Pairs of doors in schools, offices and public halls need one leaf held shut while the other is in use. Caretakers need a surface bolt on the face of that leaf, at the top, the bottom or both. They slide it by hand, and it must stay wherever they leave it, with no key or tool.

The installer doesn't know beforehand whether the bolt will shoot into the floor, the head of the frame or a frame face flush with the door. One box must serve all three. Many buildings already have pockets cut for 3/4 x 1/4 in (19.05 x 6.35 mm) flat bolts, so the thrown end must suit these. The trade orders it as the 8 in (203.2 mm) size.

It is used indoors, wiped with a damp cloth, and must match bright brass door furniture. Some of the doors are fire doors. It is a middle-priced product: cost matters, but not before strength.

We make door hardware, with press, machining, polishing and plating shops. We buy castings, forgings, mouldings, springs, fasteners and heat treatment.

| Need | Target or limit |
|---|---|
| Volume | 30,000 a year |
| Entry into the floor across a 19 mm gap | at least 8 mm |
| Load square to the door's face, either way, 19 mm beyond its edge | 2,224 N (500 lbf), no yielding |
| Hand push at either end of travel | 300 N |
| Effort to slide, upright | at most 25 N |
| Hold when upright | 3 times the moving weight |
| Sideways error at the strike | 3 mm each way |
| Projection from door | at most 40 mm |
| Width on door | at most 60 mm |
| Mass without screws | at most 500 g |
| Screws | No. 10 flat head, 82° |
| Fire | 3 hour door test |

**Design reasoning**

## What the gap under the door asks

The bolt must cross 19 mm and enter the floor by 8 mm, so 27 mm of throw is the least. I take 30.2 mm, which leaves 3 mm for a tip that stands back from the door's edge.

The same gap sets the worst load: 2,224 N on a bar that overhangs its last guide by 19 mm. The load can push the bar towards the door or pull it away. The bar's section and length are fixed by the pockets and the trade size.

## Two guides or one long plate

With the drawn tip level with the door's edge, the rear guide's far face lies 151 mm from that edge.

| Layout | Result |
|---|---|
| One backplate under everything | 151 x 51.6 mm, and at least 5.5 mm thick (see below): 336 g. The set would weigh about 715 g, over the limit |
| Straps alone, bar sliding on the door | The bar rubs the door, and lies too low for a strike on a flush frame |
| Two separate guides, each a strap on a base | 0.47 kg in all. The installer puts the front guide at the door's edge, where it bends the bar least |

I choose two guides. They are packed 54 mm apart and end up about 132 mm apart on the door.

The base's height comes from the angle strike. Its slot must sit above the inside of the bend, which ends 6.5 mm above the frame. With a 6.35 mm base and 2 mm under the bar, the bar's middle is 11.5 mm up and the slot starts at 7.4 mm. A base under about 5.5 mm would put the slot into the bend.

## Keeping the bar where the hand leaves it

| Way to hold | Result |
|---|---|
| Ball and notches | Holds only at the notches; a bar let go between them falls |
| Plastic friction pad | Softens in a fire, and lies in the path of the door load |
| Arched steel leaf under the bar | Holds anywhere; chosen |

Each guide has a saddle spring that presses the bar against the strap's roof. The strip is 0.2 mm thick and 19.5 mm wide, on an 18.5 mm span. Flattened by 1 mm it gives about 20 N (48EIδ/L³); I work with 18 N. Two guides with two rubbing faces each, greased (friction 0.15 to 0.17), give 4 x 18 x 0.16 = 11.5 N. Bar, knob and pin weigh 2.4 N.

Thin strip is deliberate. At 0.25 mm the same force needs only 0.5 mm of preload, and tolerances of 0.3 mm would take most of it.

The heights in the guide are held closely for the same reason: with 0.4 mm of preload lost, the hold would fall to 2.7 times the weight. Once plated, the strap's roof may be 0.1 mm off its height and the bar 0.05 mm off its thickness. The saddle's free height may be 0.15 mm off. That makes 0.3 mm in all.

## Carrying the door load past a thin spring

Pulled away from the door, the bar bears on the strap's roof. Pushed towards it, the bar would crush the arch. A support rivet in each base therefore has a flat head 0.4 mm under the saddle. The bar sinks by that much, then bears through the strip on the head: 2.6 kN on a 6.2 mm flat, or 86 MPa.

The lever from the edge of that flat to the strike is 25.4 mm. The bar's section modulus, with its 1.5 mm corners, is 123 mm³, so the stress is 2,224 x 25.4 / 123 = 459 MPa. Half-hard brass yields near 300 MPa, so solid brass is out. Cold-drawn S355 yields at 520 MPa and takes a brass plate. The pockets allow no thicker bar, so I accept a margin of 1.13.

## Ending the travel

Going out, the knob's foot meets the rear strap. Coming back, a stop pin under the bar meets the end of the rear base. The pin stands 4.5 mm proud, overlaps the base by 2.5 mm and passes through a 7 mm notch in the saddle. Its 8 mm foot spreads the blow in the softer bar. Its tip is 3.9 mm from the door and its foot 4.8 mm long, so it can't drop out once mounted.

## Two strikes in the box

The flat strike is let into the floor or the frame's head. The angle strike is screwed to a flush frame. Both have a 27 x 8.3 mm slot, which leaves 4.0 mm each way sideways and 1.0 mm each way across the bar's thickness.

Both are of 4 mm strip, with at least 7 mm of steel along each side of the slot, and the angle strike's screws sit 11 mm from its heel. In 3 mm strip, with the flat strike 2 mm narrower, the angle strike 2 mm lower and its screws 1 mm nearer the heel, the door load would pass the yield of 355 MPa. The angle strike's foot would reach about 365 MPa at the countersinks. With the bar bearing in the middle, the bridge over its slot would reach about 520 MPa and the flat strike's sides about 410.

As they are, with the bar 3 mm off the middle, the weakest side of a slot, 7 x 4 mm, takes 2,224 x 10.5 x 16.5² / 27² = 8,720 Nmm, or 267 MPa, and the foot about 220 x 19 / 16 = 261 MPa at the nearer screw.

## Pieces, materials and processes

| Piece | No. | Material | Process, and what it asks of the shape |
|---|---|---|---|
| Bar | 1 | cold-drawn S355 | Sawn from flat and milled; all holes from the underside in one set-up |
| Knob | 1 | mild steel S235 | Sawn from square bar and turned; all but the four flats is round about one axis |
| Stop pin | 1 | 23MnB4, hardened | Cold-headed and knurled; no undercuts |
| Base | 2 | mild steel S235 | Sawn from flat, drilled in a jig; alike on both faces |
| Strap | 2 | S355 forming strip | Progressive die; one thickness. Holes drilled after forming, to hold their pitch |
| Saddle spring | 2 | C67S | Formed soft on a multi-slide, then hardened, since hard strip won't keep the arch |
| Support rivet | 2 | C10C | Cold-headed and knurled |
| Flat strike | 1 | S355 forming strip | Pierced and blanked; countersinks cut |
| Angle strike | 1 | S355 forming strip | Blanked and bent; slot and holes pierced afterwards, as they lie near the bend |
| Eyelet | 4 | brass, bought, 6 x 0.4 x 9 mm | Funnel flange lies in the strap's countersink |

At 60,000 a year, the guide pieces pay for press tools and headers. Pieces that show are nickel-plated, brass-plated and lacquered, about 0.03 mm in all. Their match with bright brass furniture, and the lacquer's wear under a damp cloth, have yet to be tried on plated samples.

The eyelets keep each guide together in the box, and the door screws pass through their 5.2 mm bores. If the brass melts, a 9.78 mm screw head still overlaps the strap's 7.5 mm hole by up to 1.1 mm a side.

## Order of assembly

1. Press the knob's shank through the bar and rivet it underneath.
2. Build each guide: rivet into base, saddle, strap, two eyelets.
3. Grease the saddle crowns and strap roofs.
4. Slide the rear guide on over the tip.
5. Press in the stop pin, which must follow the rear guide.
6. Slide on the front guide.
7. Check throw and sliding force, then pack with strikes, screws and leaflet.

## Check against the brief

| Target | Verdict |
|---|---|
| 30,000 a year | The processes suit it, but shop time and cost aren't shown; both have to be worked out before release |
| 8 mm into the floor | Met: 30.2 - 19 = 11.2 mm |
| 2,224 N, no yielding | **Missed** at the strap's screw seats; see below. Met in the strikes: at most 267 MPa, against 355 |
| 300 N at the stops | Met: 141 MPa in the pin at its outermost contact, against about 950; at most 300 x 20.6 / 48.4 = 128 MPa in the knob's shank, against 235 |
| Slide at 25 N | Met greased: 14 N upwards, 18 N with tolerances at their tightest |
| Hold 3 times the weight | Met as drawn, at 4.5; not shown at the limits. With 0.3 mm of preload lost, the most that the limits on the heights allow, 4 x 12.6 x 0.15 = 7.6 N, or 3.1 times. That rests on the friction of 0.15, so the hold must be measured at this limit before release, and the saddle's arch reworked if it falls short; straps may cost more |
| 3 mm sideways | Met: 4.0 mm |
| Projection 40 mm | Met: 35.3 mm |
| Width 60 mm | Met: 51.6 mm as drawn; the wider guides may add 8 mm at most |
| Mass 500 g | Met: about 470 g as drawn; the thicker straps, the wider guides and the catch that the fire test asks for (see below) may add 30 g at most in all |
| No. 10 screws | Met in guides and strikes: 82° seats for the 9.78 mm head, bores of 5.2 and 6.4 mm for the 4.83 mm shank |
| 3 hour fire test | To be tested. The saddles lose their force in such heat, and a bar thrown upwards can then drop out of the frame's head. A catch that holds it up without them has to be worked out first; the model has none |

**Weak spots**

- The rims of the strap's screw seats are expected to bed in from about 1,000 N. The strap needs thicker strip, and the whole guide more width, so that the screws can move out: their seats already reach the strap's bends. The sizes have to be worked out for the screw load with prying, now 2.1 kN, and a pull test must then show whether the guide holds at the rating.
- Pinched on the rivet, the saddle is estimated at 1,300 MPa against a yield near 1,400; to be tested.
- Each front screw takes 1.26 kN directly, and an estimated 2.1 kN with prying. A wooden door needs through bolts, and the leaflet asks for them.
- Pulled away from the frame, the angle strike pries on its toe, and each of its screws takes 2,224 x 16.5 / 7.5 / 2 = 2.4 kN. With the bar 3 mm off the middle, the nearer one takes 2.9 kN. A wooden frame needs through bolts here too, and the leaflet asks for them.
- If the grease is lost, sliding upwards takes about 35 N (friction 0.45), which misses the 25 N; the leaflet asks for regreasing, at an interval that a cycling test has yet to give.
- Pushed sideways, the bar's corners ride on the strap's bends before its sides reach the walls, and the saddle gives a little.

The wider guides, their thicker straps and the catch for the fire test aren't in the model that follows; I won't release it until they are.

design.py (build123d, millimetres) builds the pieces and their assembly, and ends with product, the parts list, where each made piece names the folder of its shop programs. Its other words: bodies: what moves as one, the first standing still; joins: how the copies of a body hold; joints: a tree, each at 0 in the pose drawn; holds_by: the pair that keeps a setting, or hand, or load; flexible: thin and springy; stops: copies that meet at the end of a range; order: each copy with the way it comes from, and how far; show: about six seconds of the product at work; stands: false if it is held, hung or bolted down; mounted: what a wall, door or bench holds; set: formed after fitting; beside: lies by the product; yearly: how many are made in a year; spec: the ratings, loads, sizes and flows of such a product.

FILE: design.py
"""Surface bolt, 8 inch, with a flat and an angle strike, in brass-plated steel.

A flat bar slides in two guides. In each, a saddle spring presses it against the
roof of the strap, so that it stays where it is left. Knob and stop pin end the throw.
Two eyelets hold each guide together, and the door screws pass through them.
Saddle crowns and strap roofs are greased with lithium grease, NLGI 2.
"""
from math import cos, radians, sin, tan

from build123d import *


SINK_ANGLE = 82  # all eight seats take No. 10 flat-head screws, ASME B18.6: shank 4.83, head 9.78 across
CORNER_R, LEAD_IN = 0.8, 0.3

# Bar
BAR_L, BAR_W, BAR_T = 203.2, 19.05, 6.35
BAR_EDGE_R, TIP_BEVEL = 1.5, 0.8
THROW = 30.2

# Knob
KNOB_X = 13
KNOB_SQUARE, KNOB_H, KNOB_CHAMFER = 19.05, 20.6, 0.9
KNOB_D, KNOB_FOOT_D, KNOB_TAPER_H = 25.4, 17.5, 14
SHANK_D, SHANK_HOLE_D, SHANK_L = 8, 7.9, 7  # knurled against turning, pressed in square to the bar and riveted
SHANK_HEAD_D = 11  # flush in a 90 degree countersink
SHANK_HEAD_H = (SHANK_HEAD_D - SHANK_HOLE_D) / 2

# Guides
GUIDE_L, GUIDE_W, GUIDE_HOLE_PITCH = 19.05, 51.6, 39
REAR_GUIDE_X, GUIDE_PITCH = 35, 54  # as packed; the installer slides the front guide on to the door's edge
BASE_T, BASE_EDGE_R, STRAP_T = 6.35, 0.4, 2.28
STRAP_BEND_R = 1.85
SADDLE_ROOM, SIDE_PLAY = 2, 0.4  # under and beside the bar
TUNNEL_W, TUNNEL_H = BAR_W + 2 * SIDE_PLAY, BAR_T + SADDLE_ROOM
BAR_Z = BASE_T + SADDLE_ROOM
BAR_MIDDLE_Z = BAR_Z + BAR_T / 2
STRAP_HOLE_D, STRAP_SINK_D = 7.5, 10.8
BASE_HOLE_D, BASE_SINK_D = 6.3, 8.5  # 90 degree countersinks in both faces

# Eyelet: its funnel lies in the strap's countersink, and its end is flared into the base's lower one
EYELET_D, EYELET_T, EYELET_RIM_D = 6, 0.4, 10.5
EYELET_FLARE_D = 7.6

# Saddle spring, as it sits: an arch whose flanks lie on the edges of the base, with a hook over each
SADDLE_T, SADDLE_W, ARCH_SLOPE = 0.2, 19.5, 20
SADDLE_PRELOAD = 1  # the free arch stands so much higher: 18 N a guide, 12 N to slide the greased bar
HOOK_R, HOOK_LAP, HOOK_DROP = 1, 0.5, 4.5
NOTCH_W, NOTCH_X = 7, 8.4  # lets the stop pin through to the base
SLOPE = radians(ARCH_SLOPE)
SEAT_X, SEAT_Z = GUIDE_L / 2 - BASE_EDGE_R * (1 - sin(SLOPE)), -BASE_EDGE_R * (1 - cos(SLOPE))
ARCH_R = (SEAT_X * tan(SLOPE) + SEAT_Z - SADDLE_ROOM + SADDLE_T) / (1 / cos(SLOPE) - 1)
FLANK_L = (SEAT_X + HOOK_LAP) / cos(SLOPE) - ARCH_R * tan(SLOPE)
HOOK_X = SEAT_X + HOOK_LAP - HOOK_R * sin(SLOPE)
HOOK_Z = SEAT_Z - HOOK_LAP * tan(SLOPE) - HOOK_R * cos(SLOPE)

# Support rivet and stop pin, both knurled and pressed into drilled holes
RIVET_D, RIVET_HOLE_D, RIVET_L = 4, 3.9, 6
RIVET_HEAD_D, RIVET_HEAD_H, RIVET_EDGE_R = 7, 1.4, 0.4
PIN_FOOT_D, PIN_FOOT_H, PIN_HOLE_D, PIN_DEPTH = 8, 4.8, 7.9, 5  # the foot lies flush in the bar
PIN_D, PIN_L, PIN_ROOT_R = 4.5, 4.5, 0.8

# Travel: ahead until the knob meets the rear strap, back until the pin meets the rear base
KNOB_REACH = (KNOB_FOOT_D + (KNOB_D - KNOB_FOOT_D) * STRAP_T / KNOB_TAPER_H) / 2
AHEAD = REAR_GUIDE_X - GUIDE_L / 2 - KNOB_X - KNOB_REACH
BACK = THROW - AHEAD
PIN_X = REAR_GUIDE_X + GUIDE_L / 2 + BACK + PIN_D / 2

# Strikes
STRIKE_T, STRIKE_HOLE_D, STRIKE_SINK_D = 4, 6.4, 10
SLOT_L, SLOT_W = 27, 8.3
FLAT_L, FLAT_W, FLAT_HOLE_PITCH = 76.2, 22.3, 54
ANGLE_L, ANGLE_FOOT, ANGLE_H = 50.8, 18.5, 23
ANGLE_BEND_R = 2.5
ANGLE_HOLE_PITCH, ANGLE_HOLE_Y = 32, 11
ANGLE_SLOT_Z = BAR_MIDDLE_Z  # centred on the bar when door and frame are flush
FLAT_AT, ANGLE_AT, ANGLE_TURN = (85, 60, 0), (162.5, 65, 0), (0, 0, -1.5)


def make_bar():
    """Origin: the middle of the lower edge of the rear end."""
    with BuildPart() as bar:
        Box(BAR_L, BAR_W, BAR_T, align=(Align.MIN, Align.CENTER, Align.MIN))
        chamfer(bar.faces().sort_by(Axis.X)[-1].edges(), TIP_BEVEL)
        with BuildSketch(Plane.YZ):
            RectangleRounded(BAR_W, BAR_T, BAR_EDGE_R, align=(Align.CENTER, Align.MIN))
        extrude(amount=BAR_L, mode=Mode.INTERSECT)
        with Locations(Plane((KNOB_X, 0, 0), z_dir=(0, 0, -1))):
            CounterSinkHole(SHANK_HOLE_D / 2, SHANK_HEAD_D / 2, counter_sink_angle=90)
        with Locations(Plane((PIN_X, 0, 0), z_dir=(0, 0, -1))):
            Hole(PIN_HOLE_D / 2, PIN_DEPTH)
    return bar.part


def make_knob(riveted=True):
    """Turned from square bar. Origin: the middle of the foot."""
    with BuildPart() as knob:
        with BuildSketch(Plane.XZ) as profile:
            Polygon((0, 0), (KNOB_FOOT_D / 2, 0), (KNOB_D / 2, KNOB_TAPER_H), (KNOB_D / 2, KNOB_H), (0, KNOB_H), align=None)
            chamfer(profile.vertices().group_by(Axis.Y)[-1].sort_by(Axis.X)[-1], KNOB_CHAMFER)
        revolve(axis=Axis.Z)
        Box(KNOB_SQUARE, KNOB_SQUARE, 2 * KNOB_H, mode=Mode.INTERSECT)
        if riveted:
            Cylinder(SHANK_HOLE_D / 2, BAR_T, align=(Align.CENTER, Align.CENTER, Align.MAX))
            with Locations((0, 0, SHANK_HEAD_H / 2 - BAR_T)):
                Cone(SHANK_HEAD_D / 2, SHANK_HOLE_D / 2, SHANK_HEAD_H)
        else:
            Cylinder(SHANK_D / 2, SHANK_L, align=(Align.CENTER, Align.CENTER, Align.MAX))
            chamfer(knob.edges().sort_by(Axis.Z)[0], LEAD_IN)
    return knob.part


def make_base():
    """A length of drawn flat, alike on both faces."""
    with BuildPart() as base:
        Box(GUIDE_L, GUIDE_W, BASE_T, align=(Align.CENTER, Align.CENTER, Align.MIN))
        fillet(base.edges().filter_by(Axis.Y), BASE_EDGE_R)
        Hole(RIVET_HOLE_D / 2)
        with Locations(Plane.XY.offset(BASE_T), -Plane.XY), GridLocations(0, GUIDE_HOLE_PITCH, 1, 2):
            CounterSinkHole(BASE_HOLE_D / 2, BASE_SINK_D / 2, counter_sink_angle=90)
    return base.part


def make_strap():
    """Origin: under the middle, level with the soles of the feet."""
    with BuildPart() as strap:
        with BuildSketch(Plane.YZ):
            with BuildLine():
                wall, foot, roof = (TUNNEL_W + STRAP_T) / 2, STRAP_T / 2, TUNNEL_H + STRAP_T / 2
                FilletPolyline((-GUIDE_W / 2, foot), (-wall, foot), (-wall, roof), (wall, roof), (wall, foot),
                               (GUIDE_W / 2, foot), radius=STRAP_BEND_R + STRAP_T / 2)
            trace(line_width=STRAP_T)
        extrude(amount=GUIDE_L / 2, both=True)
        ends = strap.edges().filter_by(Axis.Z).group_by(Axis.Y)
        fillet(ends[0] + ends[-1], CORNER_R)
        with Locations((0, 0, STRAP_T)), GridLocations(0, GUIDE_HOLE_PITCH, 1, 2):
            CounterSinkHole(STRAP_HOLE_D / 2, STRAP_SINK_D / 2, counter_sink_angle=SINK_ANGLE)
    return strap.part


def make_eyelet():
    """As set. Origin: level with the underside of the base."""
    rim, neck = (BASE_T + STRAP_T - (STRAP_SINK_D - d) / 2 / tan(radians(SINK_ANGLE / 2)) for d in (EYELET_RIM_D, EYELET_D))
    throat, end = ((BASE_SINK_D - d) / 2 for d in (EYELET_D, EYELET_FLARE_D))
    with BuildPart() as eyelet:
        with BuildSketch(Plane.XZ):
            with BuildLine():
                Polyline((EYELET_FLARE_D / 2, end), (EYELET_D / 2, throat), (EYELET_D / 2, neck), (EYELET_RIM_D / 2, rim))
                offset(amount=EYELET_T, side=Side.LEFT)
            make_face()
        revolve(axis=Axis.Z)
    return eyelet.part


def make_saddle():
    """Origin: the middle of the base's top face."""
    with BuildPart() as saddle:
        with BuildSketch(Plane.XZ):
            with BuildLine():
                leg = Line((-HOOK_X - HOOK_R, -HOOK_DROP), (-HOOK_X - HOOK_R, HOOK_Z))
                hook = JernArc(leg @ 1, leg % 1, HOOK_R, ARCH_SLOPE - 90)
                flank = PolarLine(hook @ 1, FLANK_L, ARCH_SLOPE)
                arch = JernArc(flank @ 1, flank % 1, ARCH_R, -2 * ARCH_SLOPE)
                flank = PolarLine(arch @ 1, FLANK_L, -ARCH_SLOPE)
                hook = JernArc(flank @ 1, flank % 1, HOOK_R, ARCH_SLOPE - 90)
                Line(hook @ 1, (HOOK_X + HOOK_R, -HOOK_DROP))
                offset(amount=SADDLE_T, side=Side.LEFT)
            make_face()
        extrude(amount=SADDLE_W / 2, both=True)
        with BuildSketch(), GridLocations(2 * NOTCH_X + NOTCH_W, 0, 2, 1):
            RectangleRounded(NOTCH_W, NOTCH_W, CORNER_R)
        extrude(amount=HOOK_DROP, both=True, mode=Mode.SUBTRACT)
    return saddle.part


def make_support_rivet():
    """Its flat head bears the bar when the door is pushed, and ends the saddle's travel. Origin: under the head."""
    with BuildPart() as rivet:
        Cylinder(RIVET_HEAD_D / 2, RIVET_HEAD_H, align=(Align.CENTER, Align.CENTER, Align.MIN))
        fillet(rivet.edges().sort_by(Axis.Z)[-1], RIVET_EDGE_R)
        Cylinder(RIVET_D / 2, RIVET_L, align=(Align.CENTER, Align.CENTER, Align.MAX))
        chamfer(rivet.edges().sort_by(Axis.Z)[0], LEAD_IN)
    return rivet.part


def make_stop_pin():
    """Hardened; its broad foot spreads the blow of opening in the bar. Origin: level with the bar's underside."""
    with BuildPart() as pin:
        Cylinder(PIN_FOOT_D / 2, PIN_FOOT_H, align=(Align.CENTER, Align.CENTER, Align.MIN))
        Cylinder(PIN_D / 2, PIN_L, align=(Align.CENTER, Align.CENTER, Align.MAX))
        tip, shoulder, top = pin.edges().filter_by(GeomType.CIRCLE).group_by(Axis.Z)
        fillet(shoulder.sort_by(SortBy.RADIUS)[0], PIN_ROOT_R)
        chamfer(tip + top, LEAD_IN)
    return pin.part


def make_flat_strike():
    with BuildPart() as strike:
        with BuildSketch():
            RectangleRounded(FLAT_L, FLAT_W, CORNER_R)
            RectangleRounded(SLOT_L, SLOT_W, CORNER_R, mode=Mode.SUBTRACT)
        extrude(amount=STRIKE_T)
        with Locations((0, 0, STRIKE_T)), GridLocations(FLAT_HOLE_PITCH, 0, 2, 1):
            CounterSinkHole(STRIKE_HOLE_D / 2, STRIKE_SINK_D / 2, counter_sink_angle=SINK_ANGLE)
    return strike.part


def make_angle_strike():
    """Origin: the middle of the heel."""
    with BuildPart() as strike:
        with BuildSketch(Plane.YZ):
            with BuildLine():
                FilletPolyline((-ANGLE_FOOT, STRIKE_T), (-STRIKE_T, STRIKE_T), (-STRIKE_T, ANGLE_H), radius=ANGLE_BEND_R)
                offset(amount=STRIKE_T, side=Side.RIGHT)
            make_face()
        extrude(amount=ANGLE_L / 2, both=True)
        toe = strike.edges().filter_by(Axis.Z).group_by(Axis.Y)[0]
        top = strike.edges().filter_by(Axis.Y).group_by(Axis.Z)[-1]
        fillet(toe + top, CORNER_R)
        with BuildSketch(Plane.XZ), Locations((0, ANGLE_SLOT_Z)):
            RectangleRounded(SLOT_L, SLOT_W, CORNER_R)
        extrude(amount=STRIKE_T, mode=Mode.SUBTRACT)
        with Locations((0, -ANGLE_HOLE_Y, STRIKE_T)), GridLocations(ANGLE_HOLE_PITCH, 0, 2, 1):
            CounterSinkHole(STRIKE_HOLE_D / 2, STRIKE_SINK_D / 2, counter_sink_angle=SINK_ANGLE)
    return strike.part


if __name__ == "__main__":
    base, strap, saddle, rivet = make_base(), make_strap(), make_saddle(), make_support_rivet()
    eyelet = make_eyelet()
    guides = [REAR_GUIDE_X, REAR_GUIDE_X + GUIDE_PITCH]
    assembly = Compound(children=[
        *[Location((x, 0, 0)) * base for x in guides],  # Base
        *[Location((x, 0, BASE_T)) * rivet for x in guides],  # Support rivet
        *[Location((x, 0, BASE_T)) * saddle for x in guides],  # Saddle spring
        *[Location((x, 0, BASE_T)) * strap for x in guides],  # Strap
        *[Location((x, side * GUIDE_HOLE_PITCH / 2, 0)) * eyelet for x in guides for side in (-1, 1)],  # Eyelet
        Location((0, 0, BAR_Z)) * make_bar(),  # Bar-1
        Location((KNOB_X, 0, BAR_Z + BAR_T)) * make_knob(),  # Knob-1
        Location((PIN_X, 0, BAR_Z)) * make_stop_pin(),  # Stop pin-1
        Location(FLAT_AT) * make_flat_strike(),  # Flat strike-1
        Location(ANGLE_AT, ANGLE_TURN) * make_angle_strike(),  # Angle strike-1
    ])

UP, DOWN, TIP = [0, 0, 1], [0, 0, -1], [1, 0, 0]
DOOR_LOAD, HAND_LOAD = 2224, 300  # newtons: across the thrown bar, and along it against a stop
# On a door the front guide stands at the edge, and the floor strike a full undercut beyond it.
# The load has this overhang from the guide as packed, which bends the bar as much and loads the guides more
UNDERCUT = 19
STRIKE_X = REAR_GUIDE_X + GUIDE_PITCH + GUIDE_L / 2 + UNDERCUT
EYELETS = {1: ["Eyelet-1", "Eyelet-2"], 2: ["Eyelet-3", "Eyelet-4"]}
product = {
    "name": "Surface bolt, 8 inch",
    "yearly": 30000,
    "pieces": {
        "Bar": {"folder": "bar", "material": "structural steel S355", "finish": "brass"},  # cold-drawn S355J2C+C
        "Knob": {"folder": "knob", "material": "mild steel S235", "finish": "brass", "set": True},
        "Stop pin": {"folder": "stop_pin", "material": "bolt steel 23MnB4", "finish": "zinc steel"},
        "Base": {"folder": "base", "material": "mild steel S235", "finish": "brass"},
        "Eyelet": {"bought": "brass eyelet 6 x 0.4 x 9, funnel flange", "material": "brass C260", "finish": "brass", "set": True},
        "Saddle spring": {"folder": "saddle", "material": "spring steel", "finish": "zinc steel", "flexible": True},  # C67S
        "Support rivet": {"folder": "support_rivet", "material": "cold-heading steel C10C", "finish": "zinc steel"},
        # The three pressings are of the low-carbon forming strip S355MC
        "Strap": {"folder": "strap", "material": "structural steel S355", "finish": "brass"},
        "Flat strike": {"folder": "flat_strike", "material": "structural steel S355", "finish": "brass"},
        "Angle strike": {"folder": "angle_strike", "material": "structural steel S355", "finish": "brass"},
    },
    "bodies": {"guides": ["Base-1", "Base-2"], "bolt": ["Bar-1", "Knob-1", "Stop pin-1"]},
    "joins": [
        ["Knob-1", "Bar-1", "stake"],
        ["Stop pin-1", "Bar-1", "press"],
        *[[f"Support rivet-{n}", f"Base-{n}", "press"] for n in (1, 2)],
        *[[eyelet, f"{piece}-{n}", "stake"] for n in (1, 2) for eyelet in EYELETS[n] for piece in ("Strap", "Base")],
    ],
    "joints": [{"name": "throw", "type": "slide", "on": "guides", "moves": "bolt", "at": [REAR_GUIDE_X, 0, BAR_MIDDLE_Z],
                "axis": TIP, "range": [-BACK, AHEAD],
                "holds_by": ["Saddle spring-1", "Bar-1"]}],  # the front saddle holds as much again
    "stops": [{"joint": "throw", "at": AHEAD, "between": ["Knob-1", "Strap-1"]},
              {"joint": "throw", "at": -BACK, "between": ["Stop pin-1", "Base-1"]}],
    "order": [
        {"put": ["Bar-1"]},
        {"put": ["Knob-1"], "from": UP, "travel": 20},
        *[{"group": f"guide {n}", "steps": [{"put": [f"Base-{n}"]},
                                            {"put": [f"Support rivet-{n}"], "from": UP, "travel": 15},
                                            {"put": [f"Saddle spring-{n}"], "from": UP, "travel": 15},
                                            {"put": [f"Strap-{n}"], "from": UP, "travel": 20},
                                            {"put": EYELETS[n], "from": UP, "travel": 20}]} for n in (1, 2)],
        {"put": ["@guide 1"], "from": TIP, "travel": 185},  # each guide is greased and slid on over the bevelled tip
        {"put": ["Stop pin-1"], "from": DOWN, "travel": 15},
        {"put": ["@guide 2"], "from": TIP, "travel": 130},
        {"put": ["Flat strike-1", "Angle strike-1"], "from": UP, "travel": 40},
    ],
    "show": [{"move": {"throw": -BACK}, "seconds": 1.5}, {"move": {"throw": AHEAD}, "seconds": 1.5},
             {"move": {"throw": -BACK}, "seconds": 1.5}, {"move": {"throw": 0}, "seconds": 1.5}],
    "stands": False,
    "mounted": ["Base-1", "Base-2", *EYELETS[1], *EYELETS[2]],  # the door screws, packed loose, seat in the eyelets
    "beside": ["Flat strike-1", "Angle strike-1"],  # in use one of them is screwed to the frame or floor
    "spec": {
        "grams": 470,
        "work": [{"drive": "throw", "by": "hand", "out": "throw", "travel": THROW}],
        "loads": [*[{"on": "Bar-1", "newtons": DOOR_LOAD, "way": way, "at": [STRIKE_X, 0, BAR_MIDDLE_Z]} for way in (UP, DOWN)],
                  {"joint": "throw", "newtons": HAND_LOAD}],
    },
}
